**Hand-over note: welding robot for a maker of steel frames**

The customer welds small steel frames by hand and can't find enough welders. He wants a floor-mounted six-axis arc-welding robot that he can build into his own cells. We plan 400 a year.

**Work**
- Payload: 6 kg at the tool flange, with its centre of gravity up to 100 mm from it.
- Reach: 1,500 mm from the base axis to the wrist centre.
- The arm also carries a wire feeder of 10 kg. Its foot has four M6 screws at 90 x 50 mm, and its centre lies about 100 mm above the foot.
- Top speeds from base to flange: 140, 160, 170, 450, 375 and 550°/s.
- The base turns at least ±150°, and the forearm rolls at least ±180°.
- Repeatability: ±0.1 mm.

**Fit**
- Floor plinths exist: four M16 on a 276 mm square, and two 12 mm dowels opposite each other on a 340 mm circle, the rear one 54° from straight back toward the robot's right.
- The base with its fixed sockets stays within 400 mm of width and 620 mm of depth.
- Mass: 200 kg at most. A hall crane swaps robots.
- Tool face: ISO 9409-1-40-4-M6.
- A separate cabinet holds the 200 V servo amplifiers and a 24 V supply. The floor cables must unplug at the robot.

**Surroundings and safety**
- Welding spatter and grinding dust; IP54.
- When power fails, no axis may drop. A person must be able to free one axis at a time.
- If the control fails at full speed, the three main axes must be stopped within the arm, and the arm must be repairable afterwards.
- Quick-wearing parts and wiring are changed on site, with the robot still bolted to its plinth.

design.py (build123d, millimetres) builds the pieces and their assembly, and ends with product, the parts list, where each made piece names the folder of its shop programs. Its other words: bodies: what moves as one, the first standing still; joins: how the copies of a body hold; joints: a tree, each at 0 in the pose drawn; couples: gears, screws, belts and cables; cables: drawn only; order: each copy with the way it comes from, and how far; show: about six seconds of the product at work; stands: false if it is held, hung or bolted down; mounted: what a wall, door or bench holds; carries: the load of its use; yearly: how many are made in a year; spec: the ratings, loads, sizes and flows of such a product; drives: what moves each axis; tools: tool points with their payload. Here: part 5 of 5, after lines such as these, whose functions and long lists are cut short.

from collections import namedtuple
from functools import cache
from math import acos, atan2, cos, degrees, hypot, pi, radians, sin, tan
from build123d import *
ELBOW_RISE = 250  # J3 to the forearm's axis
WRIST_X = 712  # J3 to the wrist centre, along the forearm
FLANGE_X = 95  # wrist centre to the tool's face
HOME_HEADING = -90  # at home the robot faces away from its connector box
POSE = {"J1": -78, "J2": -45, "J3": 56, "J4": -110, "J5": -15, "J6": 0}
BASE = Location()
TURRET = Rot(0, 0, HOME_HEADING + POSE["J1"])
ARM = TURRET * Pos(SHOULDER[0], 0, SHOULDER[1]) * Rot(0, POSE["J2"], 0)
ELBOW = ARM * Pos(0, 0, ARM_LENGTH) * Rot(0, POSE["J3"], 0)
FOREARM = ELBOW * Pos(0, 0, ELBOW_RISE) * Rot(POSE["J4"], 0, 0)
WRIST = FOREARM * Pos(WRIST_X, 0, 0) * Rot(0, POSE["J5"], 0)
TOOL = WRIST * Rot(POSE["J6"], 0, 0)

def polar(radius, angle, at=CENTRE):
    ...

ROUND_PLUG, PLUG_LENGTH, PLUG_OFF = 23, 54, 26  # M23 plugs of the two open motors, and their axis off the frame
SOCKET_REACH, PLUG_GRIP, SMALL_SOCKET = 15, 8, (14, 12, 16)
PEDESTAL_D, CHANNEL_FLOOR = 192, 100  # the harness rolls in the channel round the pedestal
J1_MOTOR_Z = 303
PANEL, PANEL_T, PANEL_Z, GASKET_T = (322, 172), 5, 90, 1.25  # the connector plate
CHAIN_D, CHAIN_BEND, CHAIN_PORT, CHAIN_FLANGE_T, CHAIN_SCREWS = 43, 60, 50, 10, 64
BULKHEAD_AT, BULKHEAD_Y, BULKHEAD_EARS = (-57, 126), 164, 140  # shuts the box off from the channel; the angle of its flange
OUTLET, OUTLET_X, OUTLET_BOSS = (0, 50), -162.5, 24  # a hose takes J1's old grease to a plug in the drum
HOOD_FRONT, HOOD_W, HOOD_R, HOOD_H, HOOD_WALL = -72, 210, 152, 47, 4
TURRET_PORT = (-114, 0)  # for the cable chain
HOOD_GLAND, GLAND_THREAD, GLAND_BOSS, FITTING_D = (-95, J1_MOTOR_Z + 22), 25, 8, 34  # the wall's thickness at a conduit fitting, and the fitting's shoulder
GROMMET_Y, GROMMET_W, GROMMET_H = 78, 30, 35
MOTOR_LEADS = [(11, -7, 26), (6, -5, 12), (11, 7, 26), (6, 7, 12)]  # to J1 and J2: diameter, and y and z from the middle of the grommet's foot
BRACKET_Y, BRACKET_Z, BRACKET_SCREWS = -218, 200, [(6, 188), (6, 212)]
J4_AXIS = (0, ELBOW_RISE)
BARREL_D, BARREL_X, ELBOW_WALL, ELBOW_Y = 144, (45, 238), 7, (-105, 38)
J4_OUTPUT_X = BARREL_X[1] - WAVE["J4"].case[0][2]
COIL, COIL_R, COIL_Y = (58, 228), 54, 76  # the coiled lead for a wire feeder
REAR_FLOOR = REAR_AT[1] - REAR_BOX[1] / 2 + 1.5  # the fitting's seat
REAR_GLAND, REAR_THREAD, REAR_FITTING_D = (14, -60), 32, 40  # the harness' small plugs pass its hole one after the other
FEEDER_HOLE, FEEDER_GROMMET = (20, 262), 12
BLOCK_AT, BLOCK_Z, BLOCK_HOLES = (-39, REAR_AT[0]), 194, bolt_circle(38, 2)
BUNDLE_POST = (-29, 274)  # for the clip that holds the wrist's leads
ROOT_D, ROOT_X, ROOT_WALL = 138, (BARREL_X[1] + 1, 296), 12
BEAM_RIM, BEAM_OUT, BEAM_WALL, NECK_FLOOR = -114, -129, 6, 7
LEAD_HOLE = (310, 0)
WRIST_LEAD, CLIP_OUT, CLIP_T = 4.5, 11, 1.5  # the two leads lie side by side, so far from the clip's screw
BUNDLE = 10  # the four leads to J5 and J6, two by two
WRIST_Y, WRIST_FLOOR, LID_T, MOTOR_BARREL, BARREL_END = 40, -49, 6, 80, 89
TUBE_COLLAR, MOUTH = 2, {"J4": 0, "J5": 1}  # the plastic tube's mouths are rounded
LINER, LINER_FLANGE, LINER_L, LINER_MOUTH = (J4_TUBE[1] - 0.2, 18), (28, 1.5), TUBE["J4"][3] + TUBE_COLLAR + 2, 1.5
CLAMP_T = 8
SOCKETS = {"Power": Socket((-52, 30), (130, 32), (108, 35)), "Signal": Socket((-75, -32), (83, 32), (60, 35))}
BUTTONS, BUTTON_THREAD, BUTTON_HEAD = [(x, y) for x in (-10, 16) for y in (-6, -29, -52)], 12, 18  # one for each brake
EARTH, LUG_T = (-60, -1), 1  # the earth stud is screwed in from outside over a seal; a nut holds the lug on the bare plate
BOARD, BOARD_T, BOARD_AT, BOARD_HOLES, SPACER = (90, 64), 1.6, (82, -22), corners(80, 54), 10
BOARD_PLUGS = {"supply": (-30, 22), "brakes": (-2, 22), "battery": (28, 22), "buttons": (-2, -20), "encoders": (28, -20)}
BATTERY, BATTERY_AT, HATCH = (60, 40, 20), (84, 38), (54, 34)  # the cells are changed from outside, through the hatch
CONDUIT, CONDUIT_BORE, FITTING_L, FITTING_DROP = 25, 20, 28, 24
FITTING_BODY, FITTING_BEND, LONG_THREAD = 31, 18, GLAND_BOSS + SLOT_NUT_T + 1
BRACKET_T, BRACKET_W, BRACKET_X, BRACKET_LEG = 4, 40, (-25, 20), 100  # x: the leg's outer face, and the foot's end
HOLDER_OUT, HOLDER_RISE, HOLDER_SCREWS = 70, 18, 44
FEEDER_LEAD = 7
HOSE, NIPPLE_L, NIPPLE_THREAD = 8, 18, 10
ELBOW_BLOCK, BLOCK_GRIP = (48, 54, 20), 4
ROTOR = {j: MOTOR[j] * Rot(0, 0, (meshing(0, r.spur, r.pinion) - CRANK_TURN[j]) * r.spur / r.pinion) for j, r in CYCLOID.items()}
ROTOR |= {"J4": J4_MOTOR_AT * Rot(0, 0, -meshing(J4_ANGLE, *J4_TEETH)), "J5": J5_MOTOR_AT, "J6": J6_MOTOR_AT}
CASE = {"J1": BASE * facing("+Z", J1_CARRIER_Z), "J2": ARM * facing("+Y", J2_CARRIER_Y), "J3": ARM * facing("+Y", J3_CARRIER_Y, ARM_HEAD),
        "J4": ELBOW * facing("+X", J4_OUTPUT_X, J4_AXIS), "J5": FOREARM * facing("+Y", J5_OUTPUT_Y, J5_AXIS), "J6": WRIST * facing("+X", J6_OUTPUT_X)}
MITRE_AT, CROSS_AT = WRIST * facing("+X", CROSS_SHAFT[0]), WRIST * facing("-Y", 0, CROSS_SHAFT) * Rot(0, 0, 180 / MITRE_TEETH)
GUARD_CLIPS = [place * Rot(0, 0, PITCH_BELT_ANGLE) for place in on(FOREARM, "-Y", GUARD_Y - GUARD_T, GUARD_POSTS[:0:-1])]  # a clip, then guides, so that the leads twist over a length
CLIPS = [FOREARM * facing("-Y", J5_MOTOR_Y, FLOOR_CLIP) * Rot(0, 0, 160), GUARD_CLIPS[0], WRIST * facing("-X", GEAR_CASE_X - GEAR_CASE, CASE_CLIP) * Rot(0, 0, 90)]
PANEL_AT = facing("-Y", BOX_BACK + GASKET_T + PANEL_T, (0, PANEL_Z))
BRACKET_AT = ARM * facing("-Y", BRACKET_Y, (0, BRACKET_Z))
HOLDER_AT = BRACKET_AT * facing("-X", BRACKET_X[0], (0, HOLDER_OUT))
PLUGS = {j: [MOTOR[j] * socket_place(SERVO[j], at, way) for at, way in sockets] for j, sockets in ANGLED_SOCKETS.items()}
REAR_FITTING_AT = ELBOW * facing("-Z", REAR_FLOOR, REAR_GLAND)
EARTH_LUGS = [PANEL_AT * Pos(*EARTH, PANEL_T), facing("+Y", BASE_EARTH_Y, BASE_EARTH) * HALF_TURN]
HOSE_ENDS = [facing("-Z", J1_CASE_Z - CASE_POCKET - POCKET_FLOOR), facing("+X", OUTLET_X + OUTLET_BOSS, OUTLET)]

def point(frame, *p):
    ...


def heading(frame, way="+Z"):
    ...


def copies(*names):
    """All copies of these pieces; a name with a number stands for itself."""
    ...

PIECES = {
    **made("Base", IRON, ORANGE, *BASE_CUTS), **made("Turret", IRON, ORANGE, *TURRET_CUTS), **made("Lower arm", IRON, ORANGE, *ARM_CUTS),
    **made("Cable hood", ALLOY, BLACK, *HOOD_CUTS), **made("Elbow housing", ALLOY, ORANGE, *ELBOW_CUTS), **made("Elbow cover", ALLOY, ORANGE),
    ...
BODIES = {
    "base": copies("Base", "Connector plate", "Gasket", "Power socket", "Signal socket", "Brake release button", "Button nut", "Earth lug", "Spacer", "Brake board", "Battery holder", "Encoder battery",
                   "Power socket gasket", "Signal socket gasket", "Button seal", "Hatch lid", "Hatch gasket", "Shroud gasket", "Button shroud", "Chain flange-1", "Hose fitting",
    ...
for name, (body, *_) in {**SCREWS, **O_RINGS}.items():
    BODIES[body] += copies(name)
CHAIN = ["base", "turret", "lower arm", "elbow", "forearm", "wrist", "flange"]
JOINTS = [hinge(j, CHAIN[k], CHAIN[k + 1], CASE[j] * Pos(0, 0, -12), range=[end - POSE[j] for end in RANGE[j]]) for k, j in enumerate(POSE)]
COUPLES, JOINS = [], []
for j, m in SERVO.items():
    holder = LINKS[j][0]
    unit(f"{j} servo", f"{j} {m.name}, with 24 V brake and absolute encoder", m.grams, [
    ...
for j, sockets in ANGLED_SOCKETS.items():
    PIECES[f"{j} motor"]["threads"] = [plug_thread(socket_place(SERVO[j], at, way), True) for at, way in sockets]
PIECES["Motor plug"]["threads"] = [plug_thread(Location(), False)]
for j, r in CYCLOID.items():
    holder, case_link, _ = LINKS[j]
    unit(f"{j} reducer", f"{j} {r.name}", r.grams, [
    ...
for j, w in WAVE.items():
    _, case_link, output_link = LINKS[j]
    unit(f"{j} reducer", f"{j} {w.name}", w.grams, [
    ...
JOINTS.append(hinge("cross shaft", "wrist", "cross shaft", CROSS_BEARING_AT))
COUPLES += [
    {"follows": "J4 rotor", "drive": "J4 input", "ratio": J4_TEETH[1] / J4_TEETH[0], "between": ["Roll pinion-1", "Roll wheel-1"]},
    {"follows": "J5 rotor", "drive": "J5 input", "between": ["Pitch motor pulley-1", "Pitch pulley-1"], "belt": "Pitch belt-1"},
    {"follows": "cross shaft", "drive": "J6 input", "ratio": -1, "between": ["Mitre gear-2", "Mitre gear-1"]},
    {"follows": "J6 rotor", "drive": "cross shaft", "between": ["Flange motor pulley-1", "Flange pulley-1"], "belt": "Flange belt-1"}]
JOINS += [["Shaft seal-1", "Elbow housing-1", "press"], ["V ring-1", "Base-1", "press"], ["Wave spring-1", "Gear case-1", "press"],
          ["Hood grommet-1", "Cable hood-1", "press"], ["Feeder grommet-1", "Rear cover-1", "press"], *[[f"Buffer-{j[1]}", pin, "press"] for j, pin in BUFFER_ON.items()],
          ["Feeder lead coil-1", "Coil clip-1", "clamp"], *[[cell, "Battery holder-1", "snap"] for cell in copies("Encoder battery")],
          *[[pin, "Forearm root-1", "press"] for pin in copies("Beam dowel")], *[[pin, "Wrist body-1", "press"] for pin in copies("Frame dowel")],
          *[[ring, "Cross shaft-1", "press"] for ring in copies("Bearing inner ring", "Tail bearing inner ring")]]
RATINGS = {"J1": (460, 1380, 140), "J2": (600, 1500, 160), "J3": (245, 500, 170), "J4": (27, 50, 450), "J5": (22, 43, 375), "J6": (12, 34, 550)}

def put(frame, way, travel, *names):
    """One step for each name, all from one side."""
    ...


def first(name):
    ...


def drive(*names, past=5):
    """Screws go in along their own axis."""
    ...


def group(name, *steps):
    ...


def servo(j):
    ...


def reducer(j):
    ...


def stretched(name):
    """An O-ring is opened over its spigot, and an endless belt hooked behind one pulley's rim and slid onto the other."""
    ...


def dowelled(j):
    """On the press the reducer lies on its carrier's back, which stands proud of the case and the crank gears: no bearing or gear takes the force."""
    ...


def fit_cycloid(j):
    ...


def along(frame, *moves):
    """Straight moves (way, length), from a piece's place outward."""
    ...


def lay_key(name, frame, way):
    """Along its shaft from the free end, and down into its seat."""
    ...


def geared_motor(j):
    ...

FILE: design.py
ORDER = [
    *first("Base"), *put(HOSE_ENDS[0], "+Z", 15, "Hose fitting-1"), *put(HOSE_ENDS[1], "+Z", 15, "Hose fitting-2"),
    *put(BASE, "+Y", 30, "Earth lug-2"), *drive("Base earth screw"), *dowelled("J1"), *fit_cycloid("J1"), *stretched("V ring"),
    *group("turret", first("Turret"), put(TURRET, "-Z", 50, "Stop peg-1", "J1 carrier ring"), put(TURRET, "-Y", 20, "J2 carrier ring"), drive("Stop screw", "J1 filler plug", "J2 filler plug", "Turret plug")),
    *put(TURRET, "+Z", 80, "@turret"), *drive("J1 carrier screw"), *put(TURRET, "+Z", 40, "Lifting eye"),
    *geared_motor("J1"), {"put": ["@J1 drive"], "path": along(TURRET, ("+Z", 100), ("-X", 20), ("+Z", 250))}, *drive("J1 motor screw", past=220),  # past J2's rear stop
    *put(BASE, "+Y", 200, "Chain flange-1"), *drive("Base flange screw", past=180), *put(TURRET, "+Z", 40, "Chain flange-2"), *drive("Turret flange screw"),
    *group("conduit's end", first("Slot nut"), put(TURRET, "-Y", 20, "Straight fitting")),  # it and the grommet are on the loom before the hood meets them
    *group("hood", first("Cable hood"), put(TURRET, "-Z", 45, "Hood grommet", "@conduit's end")), *put(TURRET, "+Z", 50, "@hood"), *drive("Hood screw"),
    *dowelled("J2"), *dowelled("J3"),
    *group("lower arm", first("Lower arm"), fit_cycloid("J2"), fit_cycloid("J3"), put(BRACKET_AT, "+Z", 20, "Conduit bracket"), drive("Bracket screw"),
           put(HOLDER_AT, "+Z", 20, "Conduit holder"), drive("Holder screw")),
    *put(ARM, "-Y", 150, "@lower arm"), *drive("J2 carrier screw"), *geared_motor("J2"), *put(ARM, "+Y", 200, "@J2 drive"), *drive("J2 motor screw"),
    *group("J4 reducer", first(reducer("J4")), stretched("J4 case ring"), put(CASE["J4"], "-Z", 30, "Roll wheel"), drive("J4 wheel screw"), put(CASE["J4"], "+Z", 20, "J4 dowel", "Roll tube ring")),
    *group("J4 drive", first(servo("J4")), put(ROTOR["J4"], "-Z", 40, "J4 motor ring", "Roll pinion", "Pinion washer"), drive("J4 end screw")),
    *group("rear cover", first("Rear cover"), put(ELBOW, "+Z", 80, "Elbow connector block"), drive("Elbow block screw", past=70), put(ELBOW, "-X", 20, "Feeder grommet"),
           put(ELBOW, "+X", 20, "Clip spacer", "Bundle clip"), drive("Bundle clip screw")),  # the wrist's leads are clipped to it in the open: their coil pays out as it comes off
    *group("elbow", first("Elbow housing"), drive("J3 filler plug", "J4 filler plug", "J4 drain plug"), put(ELBOW, "+X", 100, "Shaft seal", "@J4 reducer"), drive("J4 case screw"),
           put(ELBOW, "-X", 180, "@J4 drive"), drive("J4 motor screw"), put(ELBOW, "-Y", 20, "J3 carrier ring")),
    *put(ELBOW, "+Y", 100, "@elbow"), *put(ELBOW, "+Y", 170, "Carrier washer"), *drive("J3 carrier screw"),
    *geared_motor("J3"), *put(ELBOW, "+Y", 240, "@J3 drive"), *drive("J3 motor screw"),  # its leads are plugged to it on the bench, and drawn up the neck to the open rear
    *put(ELBOW, "+Y", 50, "Elbow cover"), *drive("Elbow cover screw"), *put(ELBOW, "-X", 50, "@rear cover"), *drive("Rear cover screw"), *put(REAR_FITTING_AT, "+Z", 20, "Angled fitting"),
    *put(FOREARM, "+X", 40, "Forearm root"), *drive("J4 output screw"), *put(FOREARM, "+X", 220, "Roll tube"), *drive("Roll tube screw"),
    *put(FOREARM, "+X", 220, "Tube liner", "Tube clamp"), *drive("Tube clamp screw"), *put(FOREARM, "-Y", 30, "Beam dowel", "Forearm beam"), *drive("Beam screw"),
    *group("J5 drive", first(servo("J5")), put(ROTOR["J5"], "-Z", 40, "Motor plate"), drive("J5 motor screw"), put(ROTOR["J5"], "-Z", 40, "Pitch motor pulley")),
    *put(FOREARM, "-Y", 170, "@J5 drive"), *drive("Motor plate screw"),
    *group("cross shaft", first("Cross shaft"), put(CROSS_AT, "+X", 10, "Hub key-1"), put(CROSS_AT, "+Z", 45, "Mitre gear-2", "Shim-2"),
           put(CROSS_AT, "-Z", 15, "Tail bearing outer ring + Tail bearing inner ring")),
    *group("J6 motor", first(servo("J6")), put(ROTOR["J6"], "-Z", 30, "Slide plate"), drive("J6 motor screw"), put(ROTOR["J6"], "-Z", 30, "Flange motor pulley", "Flange washer"), drive("J6 pulley screw")),
    *group("gear case", first("Gear case"), put(WRIST, "-Y", 50, "Wave spring")),
    *group("J6 drive", first("Drive frame"), put(WRIST, "+Y", 20, "Bearing outer ring + Bearing inner ring"), put(WRIST, "+Y", 30, "@cross shaft"), lay_key("Hub key-2", CROSS_AT, "+Z"),
           put(WRIST, "-Y", 20, "Flange pulley", "Hub washer-2"), drive("Cross pulley screw"), put(WRIST, "+Y", 55, "@gear case"), drive("Gear case screw", "J6 grease plug", past=15),
           put(WRIST, "+Y", 40, "@J6 motor"), stretched("Flange belt"), drive("Slide plate screw", past=100), put(WRIST, "-X", 20, copies("Lead clip")[-1]), drive("Wrist clip screw")),
    *group("J6 reducer", first(reducer("J6")), stretched("J6 neck ring"), put(WRIST, "-X", 30, "Shim-1"), lay_key("Hub key-3", CASE["J6"], "-Z"),
           put(WRIST, "-X", 30, "Mitre gear-1", "Hub washer-1"), drive("Input mitre screw"), put(WRIST, "+X", 20, "J6 dowel")),
    *group("J5 reducer", first(reducer("J5")), put(WRIST, "+Y", 20, "J5 dowel")),
    *group("wrist", first("Wrist body"), put(WRIST, "+Y", 90, "Frame dowel"), put(WRIST, "-Y", 20, "@J5 reducer"), drive("J5 output screw", "J5 sunk screw"),
           put(WRIST, "+Y", 170, "Pitch tube"), drive("Pitch tube screw"),
           put(WRIST, "-Y", 30, "Pitch pulley"), drive("Pitch pulley screw"), put(WRIST, "+Y", 110, "@J6 drive"), drive("Frame screw", past=100), put(WRIST, "+X", 60, "@J6 reducer"), drive("J6 case screw"),
           put(WRIST, "+X", 20, "Tool flange"), drive("Flange screw"), put(WRIST, "+Y", 70, "Wrist lid"), drive("Lid screw"), put(WRIST, "-Y", 70, "Belt lid"), drive("Belt lid screw")),
    *put(FOREARM, "+Y", 80, "@wrist"), *drive("J5 case screw"), *put(FOREARM, "-Y", 40, "Lead clip-1"), *drive("Floor clip screw"),
    *put(FOREARM, "-Y", 30, "Pitch belt", "Pulley washer"), *drive("J5 end screw"),
    *put(FOREARM, "-Y", 30, "Guard spacer", "Belt guard", "Lead clip-2", "Lead guide"), *drive("Guard screw", "Short guard screw"),
    *put(FOREARM, "-Y", 30, "Belt cover"), *drive("Belt cover screw"),
    *put(FOREARM, "+X", 100, "Root cap"), *drive("Cap screw", "Long cap screw", past=40), *put(ELBOW, "+Z", 20, "Rear lid"), *drive("Rear lid screw"),  # once all leads are plugged
    *[step for k, place in enumerate(PLUGS["J1"] + PLUGS["J2"], 1) for step in put(place, "+Z", PLUG_GRIP + 4, f"Motor plug-{k}")],
    *group("feeder lead", first("Coil clip"), [{"put": ["Feeder lead coil-1"], "in_place": "wound"}]), *put(ELBOW, "+Y", 30, "@feeder lead"), *drive("Clip screw"),
    *group("connector plate", first("Connector plate"), put(PANEL_AT, "-Z", 30, "Power socket gasket", "Power socket", "Signal socket gasket", "Signal socket"), drive("Socket screw"),
           put(PANEL_AT, "-Z", 30, "Button seal", "Brake release button", "Shroud gasket", "Button shroud", "Earth seal"), drive("Shroud screw", "Plate earth screw"),
           put(PANEL_AT, "+Z", 30, "Button nut", "Spacer"), put(PANEL_AT, "+Z", 20, "Brake board", "Battery holder", "Earth lug-1", "Earth nut"), drive("Board screw", "Battery screw")),
    *put(BASE, "+Y", 40, "Gasket", "@connector plate"), *drive("Plate screw"), *put(BASE, "+Y", 30, "Encoder battery", "Hatch gasket", "Hatch lid"), *drive("Hatch screw")]

# ---------------------------------------------------------------- Cables. All but the conduit and the motor leads on the turret
# The six servo amplifiers, the supplies and the two-channel stop circuit stand in the controller's cabinet; its two cables plug in at the base.
# Rails:  motor phases, 3 x 200 V, one amplifier each, limited to the current of the axis' peak torque:
#           J1 5.7 A (17 A peak) and J2 11.5 A (19 A) on 1.5 mm2, 40 A pins and 28 A plugs; J3 5.7 A (11.5 A) on 1 mm2, 16 A and 13 A pins;
#           J4 2.4 A, J5 1.5 A and J6 1.1 A (under 4 A) on 0.5 mm2; earth in every motor lead, to the plate and to the base
#         brakes, 24 V 3 A from the cabinet's supply, one relay output each: J1 and J2 0.8 A, J3 0.4 A, J4 and J5 0.3 A, J6 0.25 A
#         encoders, 5 V 0.15 A each and one RS-485 pair, from their amplifiers; 3.6 V from the battery while the cabinet is off
# Power socket > chain > J1 and J2 power leads; > power loom > chain > conduit > elbow block > J3 to J6 power leads (phases, earth, brake).
# Signal socket > signal loom > the same ways > J1 to J6 encoder leads, and the wire feeder's lead. From the sockets to the elbow block the harness is unbroken.
# The stop button and the gate switch open the cabinet's contactors: the amplifiers lose their supply, and the brakes close.
# The brake board feeds each brake through a diode while its own button is held, and the encoders from either cell, each behind a fuse.
# The J1 and J2 leads, which cross the turret in the open, are shielded servo and encoder cables with a spatter-proof PUR sheath (power: 4 x 1.5 and 2 x 0.5 mm2).
# The other looms and power leads, all under cover, are loose single cores in a braided sleeve. Those of J5 and J6 are gripped on both sides of each joint:
# J4 winds their coil up or out, over 650 of free length or more, and J5 twists them over 390: 330 degrees a metre, in leads rated for 360.
# The leads to J6 have in-line plugs in the forearm's root, so that the wrist can be taken off; these are drawn as a thick stretch of lead
FRAMES = dict(zip(CHAIN, (BASE, TURRET, ARM, ELBOW, FOREARM, WRIST, TOOL)), plate=PANEL_AT)


def via(link, *stops):
    """Points (x, y, z, direction) of a cable in a link's own frame."""
    return [["base" if link == "plate" else link, point(FRAMES[link], *p), heading(FRAMES[link], way)] for *p, way in stops]


def cable(d, finish, *runs):
    return {"d": d, "finish": finish, "through": [stop for run in runs for stop in run]}


def round_drum(radius, angle, z, onward, rise=0):
    return *polar(radius, angle), z, (*polar(onward, angle + 90), rise)


CHAIN_LANE, CHAIN_Z, CHAIN_JOINS, CHAIN_TURNS, CHAIN_RISES = 121, CHANNEL_FLOOR + 22, 132, 184, 210  # the chain rolls in the base's channel as the turret turns
LEAD_Z = HOOD_GLAND[1]
CONDUIT_LEADS = [(9.5, -5.1, 0), (FEEDER_LEAD, 6.3, 0), *[(4.5, a, side * b) for a, b in ((-0.7, 6.9), (4.2, 6.2)) for side in (-1, 1)]]


def chain():
    """With its links and the harness in it, as one round strand."""
    (x, z), turned_by, top = BULKHEAD_AT, HOME_HEADING + POSE["J1"], CHAIN_Z + 2 * CHAIN_BEND
    return cable(CHAIN_D, "black plastic",
                 via("base", (x, BULKHEAD_Y + CHAIN_FLANGE_T, z, "-Y"), (x, BULKHEAD_Y - 16, z, "-Y"), *[round_drum(CHAIN_LANE, angle, CHAIN_Z + rise, 1) for angle, rise in ((CHAIN_JOINS, 3), (CHAIN_TURNS, 0))],
                     round_drum(CHAIN_LANE, CHAIN_TURNS + degrees(CHAIN_BEND / CHAIN_LANE), CHAIN_Z + CHAIN_BEND, 0, 1)),
                 via("turret", *[round_drum(CHAIN_LANE, angle, top, -1) for angle in (CHAIN_TURNS - turned_by, 305, 258, CHAIN_RISES)],
                     (*TURRET_PORT, top + CHAIN_BEND, "+Z"), (*TURRET_PORT, J1_MOTOR_Z + CHAIN_FLANGE_T, "+Z")))


def loom(d, finish, socket, across, end, *slack):
    """From its socket through a slack bend, which lets the plate come off, into the chain."""
    (x, y), (a, b) = SOCKETS[socket].at, end
    return cable(d, finish, via("plate", (x + across, y, 22, "+Z")), via("base", *slack, (BULKHEAD_AT[0] + a, BULKHEAD_Y + CHAIN_FLANGE_T, BULKHEAD_AT[1] + b, "-Y")))


def power_lead(d, k):
    """One of three that lie side by side."""
    slack = [(0, 265, 126, (1, -0.2, 0)), (53, 253, 73, (0, -0.1, -1)), (0, 243, 20, (-1, -0.1, 0)), (-58, 235, 78, (0, -0.3, 1))]
    return loom(d, POWER, "Power", 12 * k, (9 - 6 * abs(k), 11 * k), *[(x, y + 12 * k, z, way) for x, y, z, way in slack])


def turret_lead(finish, lead, plug, start, bend, *stops):
    """From the chain through the hood's grommet to a plug of the J1 or J2 motor."""
    d, y, z = MOTOR_LEADS[lead]
    end, grommet = TURRET.inverse() * plug * Pos(0, 0, PLUG_LENGTH), [(HOOD_FRONT + x, GROMMET_Y + y, J1_MOTOR_Z + z, "+X") for x in (-HOOD_WALL, 0)]
    return cable(d, finish, via("turret", (*start, J1_MOTOR_Z + 2, (-0.2, 0.6, 1)), bend, *grommet, *stops, (*end.position, tuple(heading(end, "-Z")))))


def conduit_lead(d, finish, a, b):
    """From the chain into the conduit."""
    return cable(d, finish, via("turret", (-116 + a, b - 9, J1_MOTOR_Z + 2, (0.1, -0.3, 1)), (-105 + a, -46, LEAD_Z + b + 10, (0.3, -1, 0)),
                                *[(HOOD_GLAND[0] + a, -HOOD_W / 2 + y, LEAD_Z + b, "-Y") for y in (LONG_THREAD + 2, -10)]))


BLOCK_FACE = BLOCK_Z + ELBOW_BLOCK[2]


def elbow_lead(d, finish, x, y, *runs):
    return cable(d, finish, via("elbow", (x, y, BLOCK_FACE, "+Z")), *runs)


def conduit_end(d, finish, a, b):
    """From the connector block in a bow down into the conduit."""
    x, y, far, side = -48 - 1.4 * b, -65 + 1.7 * a, REAR_GLAND[0] + b, REAR_GLAND[1] + a
    r, bow = (far - x) / 2, []
    for angle in (135, 90, 45, 0):
        (out, up), over = polar(r, angle), sin(radians(angle))
        bow.append((x + r + out, y + (side - y) * (r + out) / (2 * r), BLOCK_FACE + up, (over, over * (side - y) / (2 * r), -out / r)))
    return elbow_lead(d, finish, x, y, via("elbow", *bow, (far, side, REAR_FLOOR + 5, "-Z")))


PIGTAIL, PIGTAIL_R, PIGTAIL_X, PIGTAIL_PITCH, PIGTAIL_QUARTERS = (20, 271), 32, 67, 24, 10  # the wrist's leads lie in a coil in the barrel

def through_j4(d, finish, y, z, *runs):
    """From the connector block through the clip, round the coil, along the liner and through the clamp. y and z: its place in the bundle of four."""
    y, z = y * BUNDLE / 4, z * BUNDLE / 4
    post, side, height = BARREL_X[0] + SPACER + CLIP_T + BUNDLE / 2, BUNDLE_POST[0] + CLIP_OUT, BUNDLE_POST[1]
    collar, rise = J4_OUTPUT_X + ROOT_WALL + TUBE_COLLAR, PIGTAIL_PITCH / (2 * pi * PIGTAIL_R)
    coil = [(PIGTAIL_X + PIGTAIL_PITCH * k / 4 + y, *polar(PIGTAIL_R - z, 90 - 90 * k, PIGTAIL), (rise, *polar(1, -90 * k))) for k in range(PIGTAIL_QUARTERS)]
    half_way = polar(hypot(y, z), degrees(atan2(z, y)) + POSE["J4"] / 2, J4_AXIS)
    return elbow_lead(d, finish, -51 + 2 * y, -36 + 2 * z,
                      via("elbow", (-18, -30 + z, 246 - y, (1, 0.3, 0)), (34, side + z, 239 - y, "+X"), *[(post + y, side + z, height + end, "+Z") for end in (-8, 4)], *coil,
                          (134 + y, 19 + z, 247 + z, (0.3, -1, 0.3)), (collar - LINER_L, y, ELBOW_RISE + z, "+X"), (collar - LINER_L / 2, *half_way, "+X")),
                      via("forearm", *[(collar + end, y, z, "+X") for end in (0, CLAMP_T)]), *runs)


def in_line_plug(side):
    return [(LEAD_HOLE[0], y, 4.8 * side, "-Y") for y in (-24, -48)]


def in_clip(link, clip, across, way="+X"):
    place = FRAMES[link].inverse() * clip
    return *point(place, 0, CLIP_OUT + across, WRIST_LEAD / 2), tuple(heading(place, way))


def through_j5(side):
    """Along the beam's floor and behind the belt, through the clips on its guard, the pitch tube, and the clip on the gear case."""
    apart, over, (x, z) = side * WRIST_LEAD / 2, BEAM_OUT + 7.3, LEAD_HOLE
    along_beam = via("forearm", *in_line_plug(side), (x, -62, z + apart, "-Y"), (x, -77, z + apart, "-Y"), (x + 19, -98, z - 4 + apart, (1, -0.1, -0.1)), in_clip("forearm", CLIPS[0], -apart, "-X"),
                     (397, -95, -33 + apart, (0.8, -0.9, -0.1)), (408, -114, -37 + apart, (0.8, -0.8, -0.1)), *[in_clip("forearm", clip, apart) for clip in GUARD_CLIPS],
                     *[(*polar(15, angle, (WRIST_X - 13, over + 15)), apart, (*polar(1, angle + 90), 0)) for angle in (-90, -45, 0)])
    return along_beam + via("wrist", (2, WRIST_FLOOR + TUBE_COLLAR, apart, "+Y"), in_clip("wrist", CLIPS[-1], -apart))


def board_lead(d, finish, plug, shift, *stops):
    x, y = (a + b for a, b in zip(BOARD_AT, BOARD_PLUGS[plug]))
    return cable(d, finish, via("plate", (x + shift, y, PANEL_T + SPACER + BOARD_T + 7, "+Z"), *stops))


POWER, SIGNAL, RED, BLUE, EARTH_WIRE = "black rubber", "#3a3f44 rubber", "red plastic", "blue plastic", "#9acd32 plastic"
HOLDER_X, HOLDER_Y = BRACKET_X[0] - HOLDER_RISE, BRACKET_Y - HOLDER_OUT
CABLES = [
    power_lead(MOTOR_LEADS[0][0], -1), power_lead(CONDUIT_LEADS[0][0], 0), power_lead(MOTOR_LEADS[2][0], 1),
    loom(16, SIGNAL, "Signal", 0, (-10, 0), (-108, 275, 51, (-0.8, -0.4, 0.1)), (-151, 260, 101, "+Z"), (-103, 239, 153, (1, -0.6, 0))), chain(),
    turret_lead(POWER, 0, PLUGS["J1"][0], (-113, 5), (-110, 50, 328, (0.5, 1, 0)), (-36, 75, 332, (1, 0.3, 0.4))),
    turret_lead(SIGNAL, 1, PLUGS["J1"][1], (-105, 8), (-104, 50, 321, (0.3, 1, -0.2)), (-10, 76, 320, "+X")),
    turret_lead(POWER, 2, PLUGS["J2"][0], (-128, -1), (-113, 60, 336, (0.4, 1, -0.3)), (20, 112, 340, (1, 0.3, 0.35))),
    turret_lead(SIGNAL, 3, PLUGS["J2"][1], (-122, 7), (-115, 59, 322, (0.6, 1, -0.1)), (10, 138, 335, (1, 0.8, 0.25))),
    cable(HOSE, "clear", via("base", (*point(HOSE_ENDS[0], 0, 0, 4), "-Z"), (0, 0, 120, "-Z"), (-70, *OUTLET, "-X"), (*point(HOSE_ENDS[1], 0, 0, 4), "-X"))),
    *[conduit_lead(d, SIGNAL if k else POWER, a, b) for k, (d, a, b) in enumerate(CONDUIT_LEADS)],
    cable(CONDUIT, "black plastic",  # 590 long to the holder and 710 beyond; J2 and J3 draw these ends 500 and 570 apart
          via("turret", (HOOD_GLAND[0], -HOOD_W / 2 - 10, LEAD_Z, "-Y"), (HOOD_GLAND[0], -HOOD_W / 2 - FITTING_L, LEAD_Z, "-Y"), (-30, -198, 334, (1, -0.2, 0.1)),
              (130, -216, 366, (1, -0.25, 0.5)), (172, -256, 452, (-0.4, -0.35, 1))),
          via("lower arm", (HOLDER_X, HOLDER_Y, BRACKET_Z - 12, "+Z"), (HOLDER_X, HOLDER_Y, BRACKET_Z + 12, "+Z"), (-98, -300, 360, (-0.42, 0, 1)), (-116, -300, 490, (0.12, 0, 1))),
          via("elbow", (2, -217, 123, (0.5, 1, 1.5)), *[(REAR_GLAND[0], REAR_GLAND[1] - FITTING_BEND - out, REAR_FLOOR - FITTING_DROP, "+Y") for out in (FITTING_L, 10)])),
    *[conduit_end(d, SIGNAL if k else POWER, a, b) for k, (d, a, b) in enumerate(CONDUIT_LEADS)],
    elbow_lead(7, POWER, -42, -45, via("elbow", (-8, -48, 251, "+X"), (35, -31, 208, (1, 0.9, -1)), (64, -23, 199, "+X"), (118, -30, 168, (0.75, -0.1, -1)),
                                       (146, -40, 118, "-Z"), (110, -43, 74, (-1, 0, -0.4)), (17.4, -38.5, 46, "-X"))),
    elbow_lead(4.5, SIGNAL, -27, -30, via("elbow", (-5, -30, 236, "+X"), (31, -19, 203, (1, 0, -0.5)), (72, -15, 202, "+X"), (122, -17, 170, (0.75, 0, -1)),
                                          (150, -19, 118, "-Z"), (112, -19, 72, (-1, 0, -0.4)), (1.4, -14.5, 46, "-X"))),
    elbow_lead(6, POWER, -31, -41, via("elbow", (-3, -41, 242, "+X"), (54, -26, 216, "+X"), (119.5, -24, 215, "+X"))),
    elbow_lead(4.5, SIGNAL, -37, -42, via("elbow", (-9, -37, 246, "+X"), (56, -25, 228, "+X"), (95.5, -24, 228, "+X"))),
    through_j4(5, POWER, -1, -1, via("forearm", (312, -15, -8, (0.8, -1, 0.2)), (333, -49, -20, (0, -0.6, -1)))),
    through_j4(4.5, SIGNAL, 1, -1, via("forearm", (306, 5, -12, (1, -0.4, -0.8)), (321, -17, -26, "-Y"))),
    through_j4(WRIST_LEAD, POWER, -1, 1, through_j5(-1), via("wrist", (-13, 33, 4, (-1, 0.4, -0.6)), (-25, 29, -20, (0.2, -0.6, -1)), (7.8, 12, -32, "+X"))),
    through_j4(WRIST_LEAD, SIGNAL, 1, 1, through_j5(1), via("wrist", (7, 13, 6, "+Y"), (4.5, 36, -26, "-Z"))),
    elbow_lead(FEEDER_LEAD, "#b9bcc6 rubber", -39, -31, via("elbow", (-33, -29, 230, (1, 0.3, 1.1)), (-7, -19, 238, (1, 0.4, -0.3)), (38, -21, 214, "+X"), (73, 4, 246, (-0.2, 1, 1)),
                                                            (48, *FEEDER_HOLE, "-X"), (34, *FEEDER_HOLE, "-X"), (0, 52, 250, (0, 1, -0.4)), (COIL[0] - COIL_R, COIL_Y + 2, COIL[1], (0, 1, -1.2)))),
    board_lead(4, RED, "supply", 0, (24, 12, 52, "-X"), (-6, 24, 22, "-Z")), board_lead(6, POWER, "brakes", 0, (34, 22, 66, "-X"), (-18, 36, 22, "-Z")),
    board_lead(3, SIGNAL, "encoders", 0, (30, -46, 62, "-X"), (-52, -40, 22, "-Z")),
    *[board_lead(1.6, BLUE, "buttons", 3.96 * (k - 3), (34, y / 2 - 21, 42 + 2 * k, "-X"), (x + 2, y, 24, "-Z")) for k, (x, y) in enumerate(BUTTONS)],
    board_lead(1.6, RED, "buttons", 3.96 * 3, (34, -54, 56, "-X"), (BUTTONS[-1][0] - 2, BUTTONS[-1][1], 24, "-Z")),
    *[cable(1.6, RED, via("plate", (a[0] - 2, a[1], 24, "+Z"), (b[0] - 2, b[1], 24, "-Z"))) for a, b in [*zip(BUTTONS, BUTTONS[3:]), *zip(BUTTONS[3:], BUTTONS[4:])]],
    *[cable(9, "grey plastic", via("forearm", *in_line_plug(side))) for side in (-1, 1)],
    *[board_lead(1.6, finish, "battery", side, (110 + side, 18 + side, 40, "+Y"), (110, 38 + 3 * side, PANEL_T + BATTERY[2], "-Z")) for finish, side in ((RED, -2.5), (RED, 0), ("black plastic", 2.5))],
    cable(3.5, EARTH_WIRE, via("plate", (EARTH[0] - 18, EARTH[1], PANEL_T + 2.5, "-X"), (-92, -1, 24, "+Z"), (-92, 11, 38, "+Y"), (-92, 24, 22, "-Z"))),
    cable(3.5, EARTH_WIRE, via("base", (*point(EARTH_LUGS[1], -18, 0, 2.5), "+X")), via("plate", (-100, 0, 27, "+Z"), (-100, 16, 42, "+Y"), (-100, 32, 22, "-Z")))]


product = {
    "name": "Six-axis arc-welding robot, 6 kg, 1,500 mm",
    "yearly": 400,
    "pieces": PIECES,
    "bodies": BODIES,
    "joins": JOINS,
    "joints": JOINTS,
    "couples": COUPLES,
    "drives": [{"joint": j, "by": [f"{j} stator-1", f"{j} rotor-1"], "rated": rated, "peak": peak, "speed": speed, "brake": True} for j, (rated, peak, speed) in RATINGS.items()],
    "tools": [{"on": "Tool flange-1", "at": point(TOOL, FLANGE_X, 0, 0), "payload_kg": 6}],
    "carries": [{"on": ["Elbow housing-1"], "newtons": 100}],  # the wire feeder
    "cables": CABLES,
    "order": ORDER,
    "show": [
        {"move": {"J1": 78, "J2": 45, "J3": -50, "J4": 110, "J5": 88}, "seconds": 1.6},
        {"move": {"J1": 45, "J2": 80, "J3": -45, "J4": 85, "J5": 63, "J6": -120}, "seconds": 1},
        {"move": {"J1": 115, "J2": 80, "J3": -45, "J4": 135, "J5": 63, "J6": 245}, "seconds": 2, "steady": True},
        {"move": {"J1": 90, "J2": 40, "J3": -75, "J4": 110, "J5": -50, "J6": 0}, "seconds": 0.9},
        {"move": dict.fromkeys(POSE, 0), "seconds": 1.5}],
    "stands": False,
    "mounted": copies("Base"),
    "spec": {"grams": 160000, "volts": 200, "ip": 54, "mates": [["Tool flange-1", "PCD 40"]]},
}
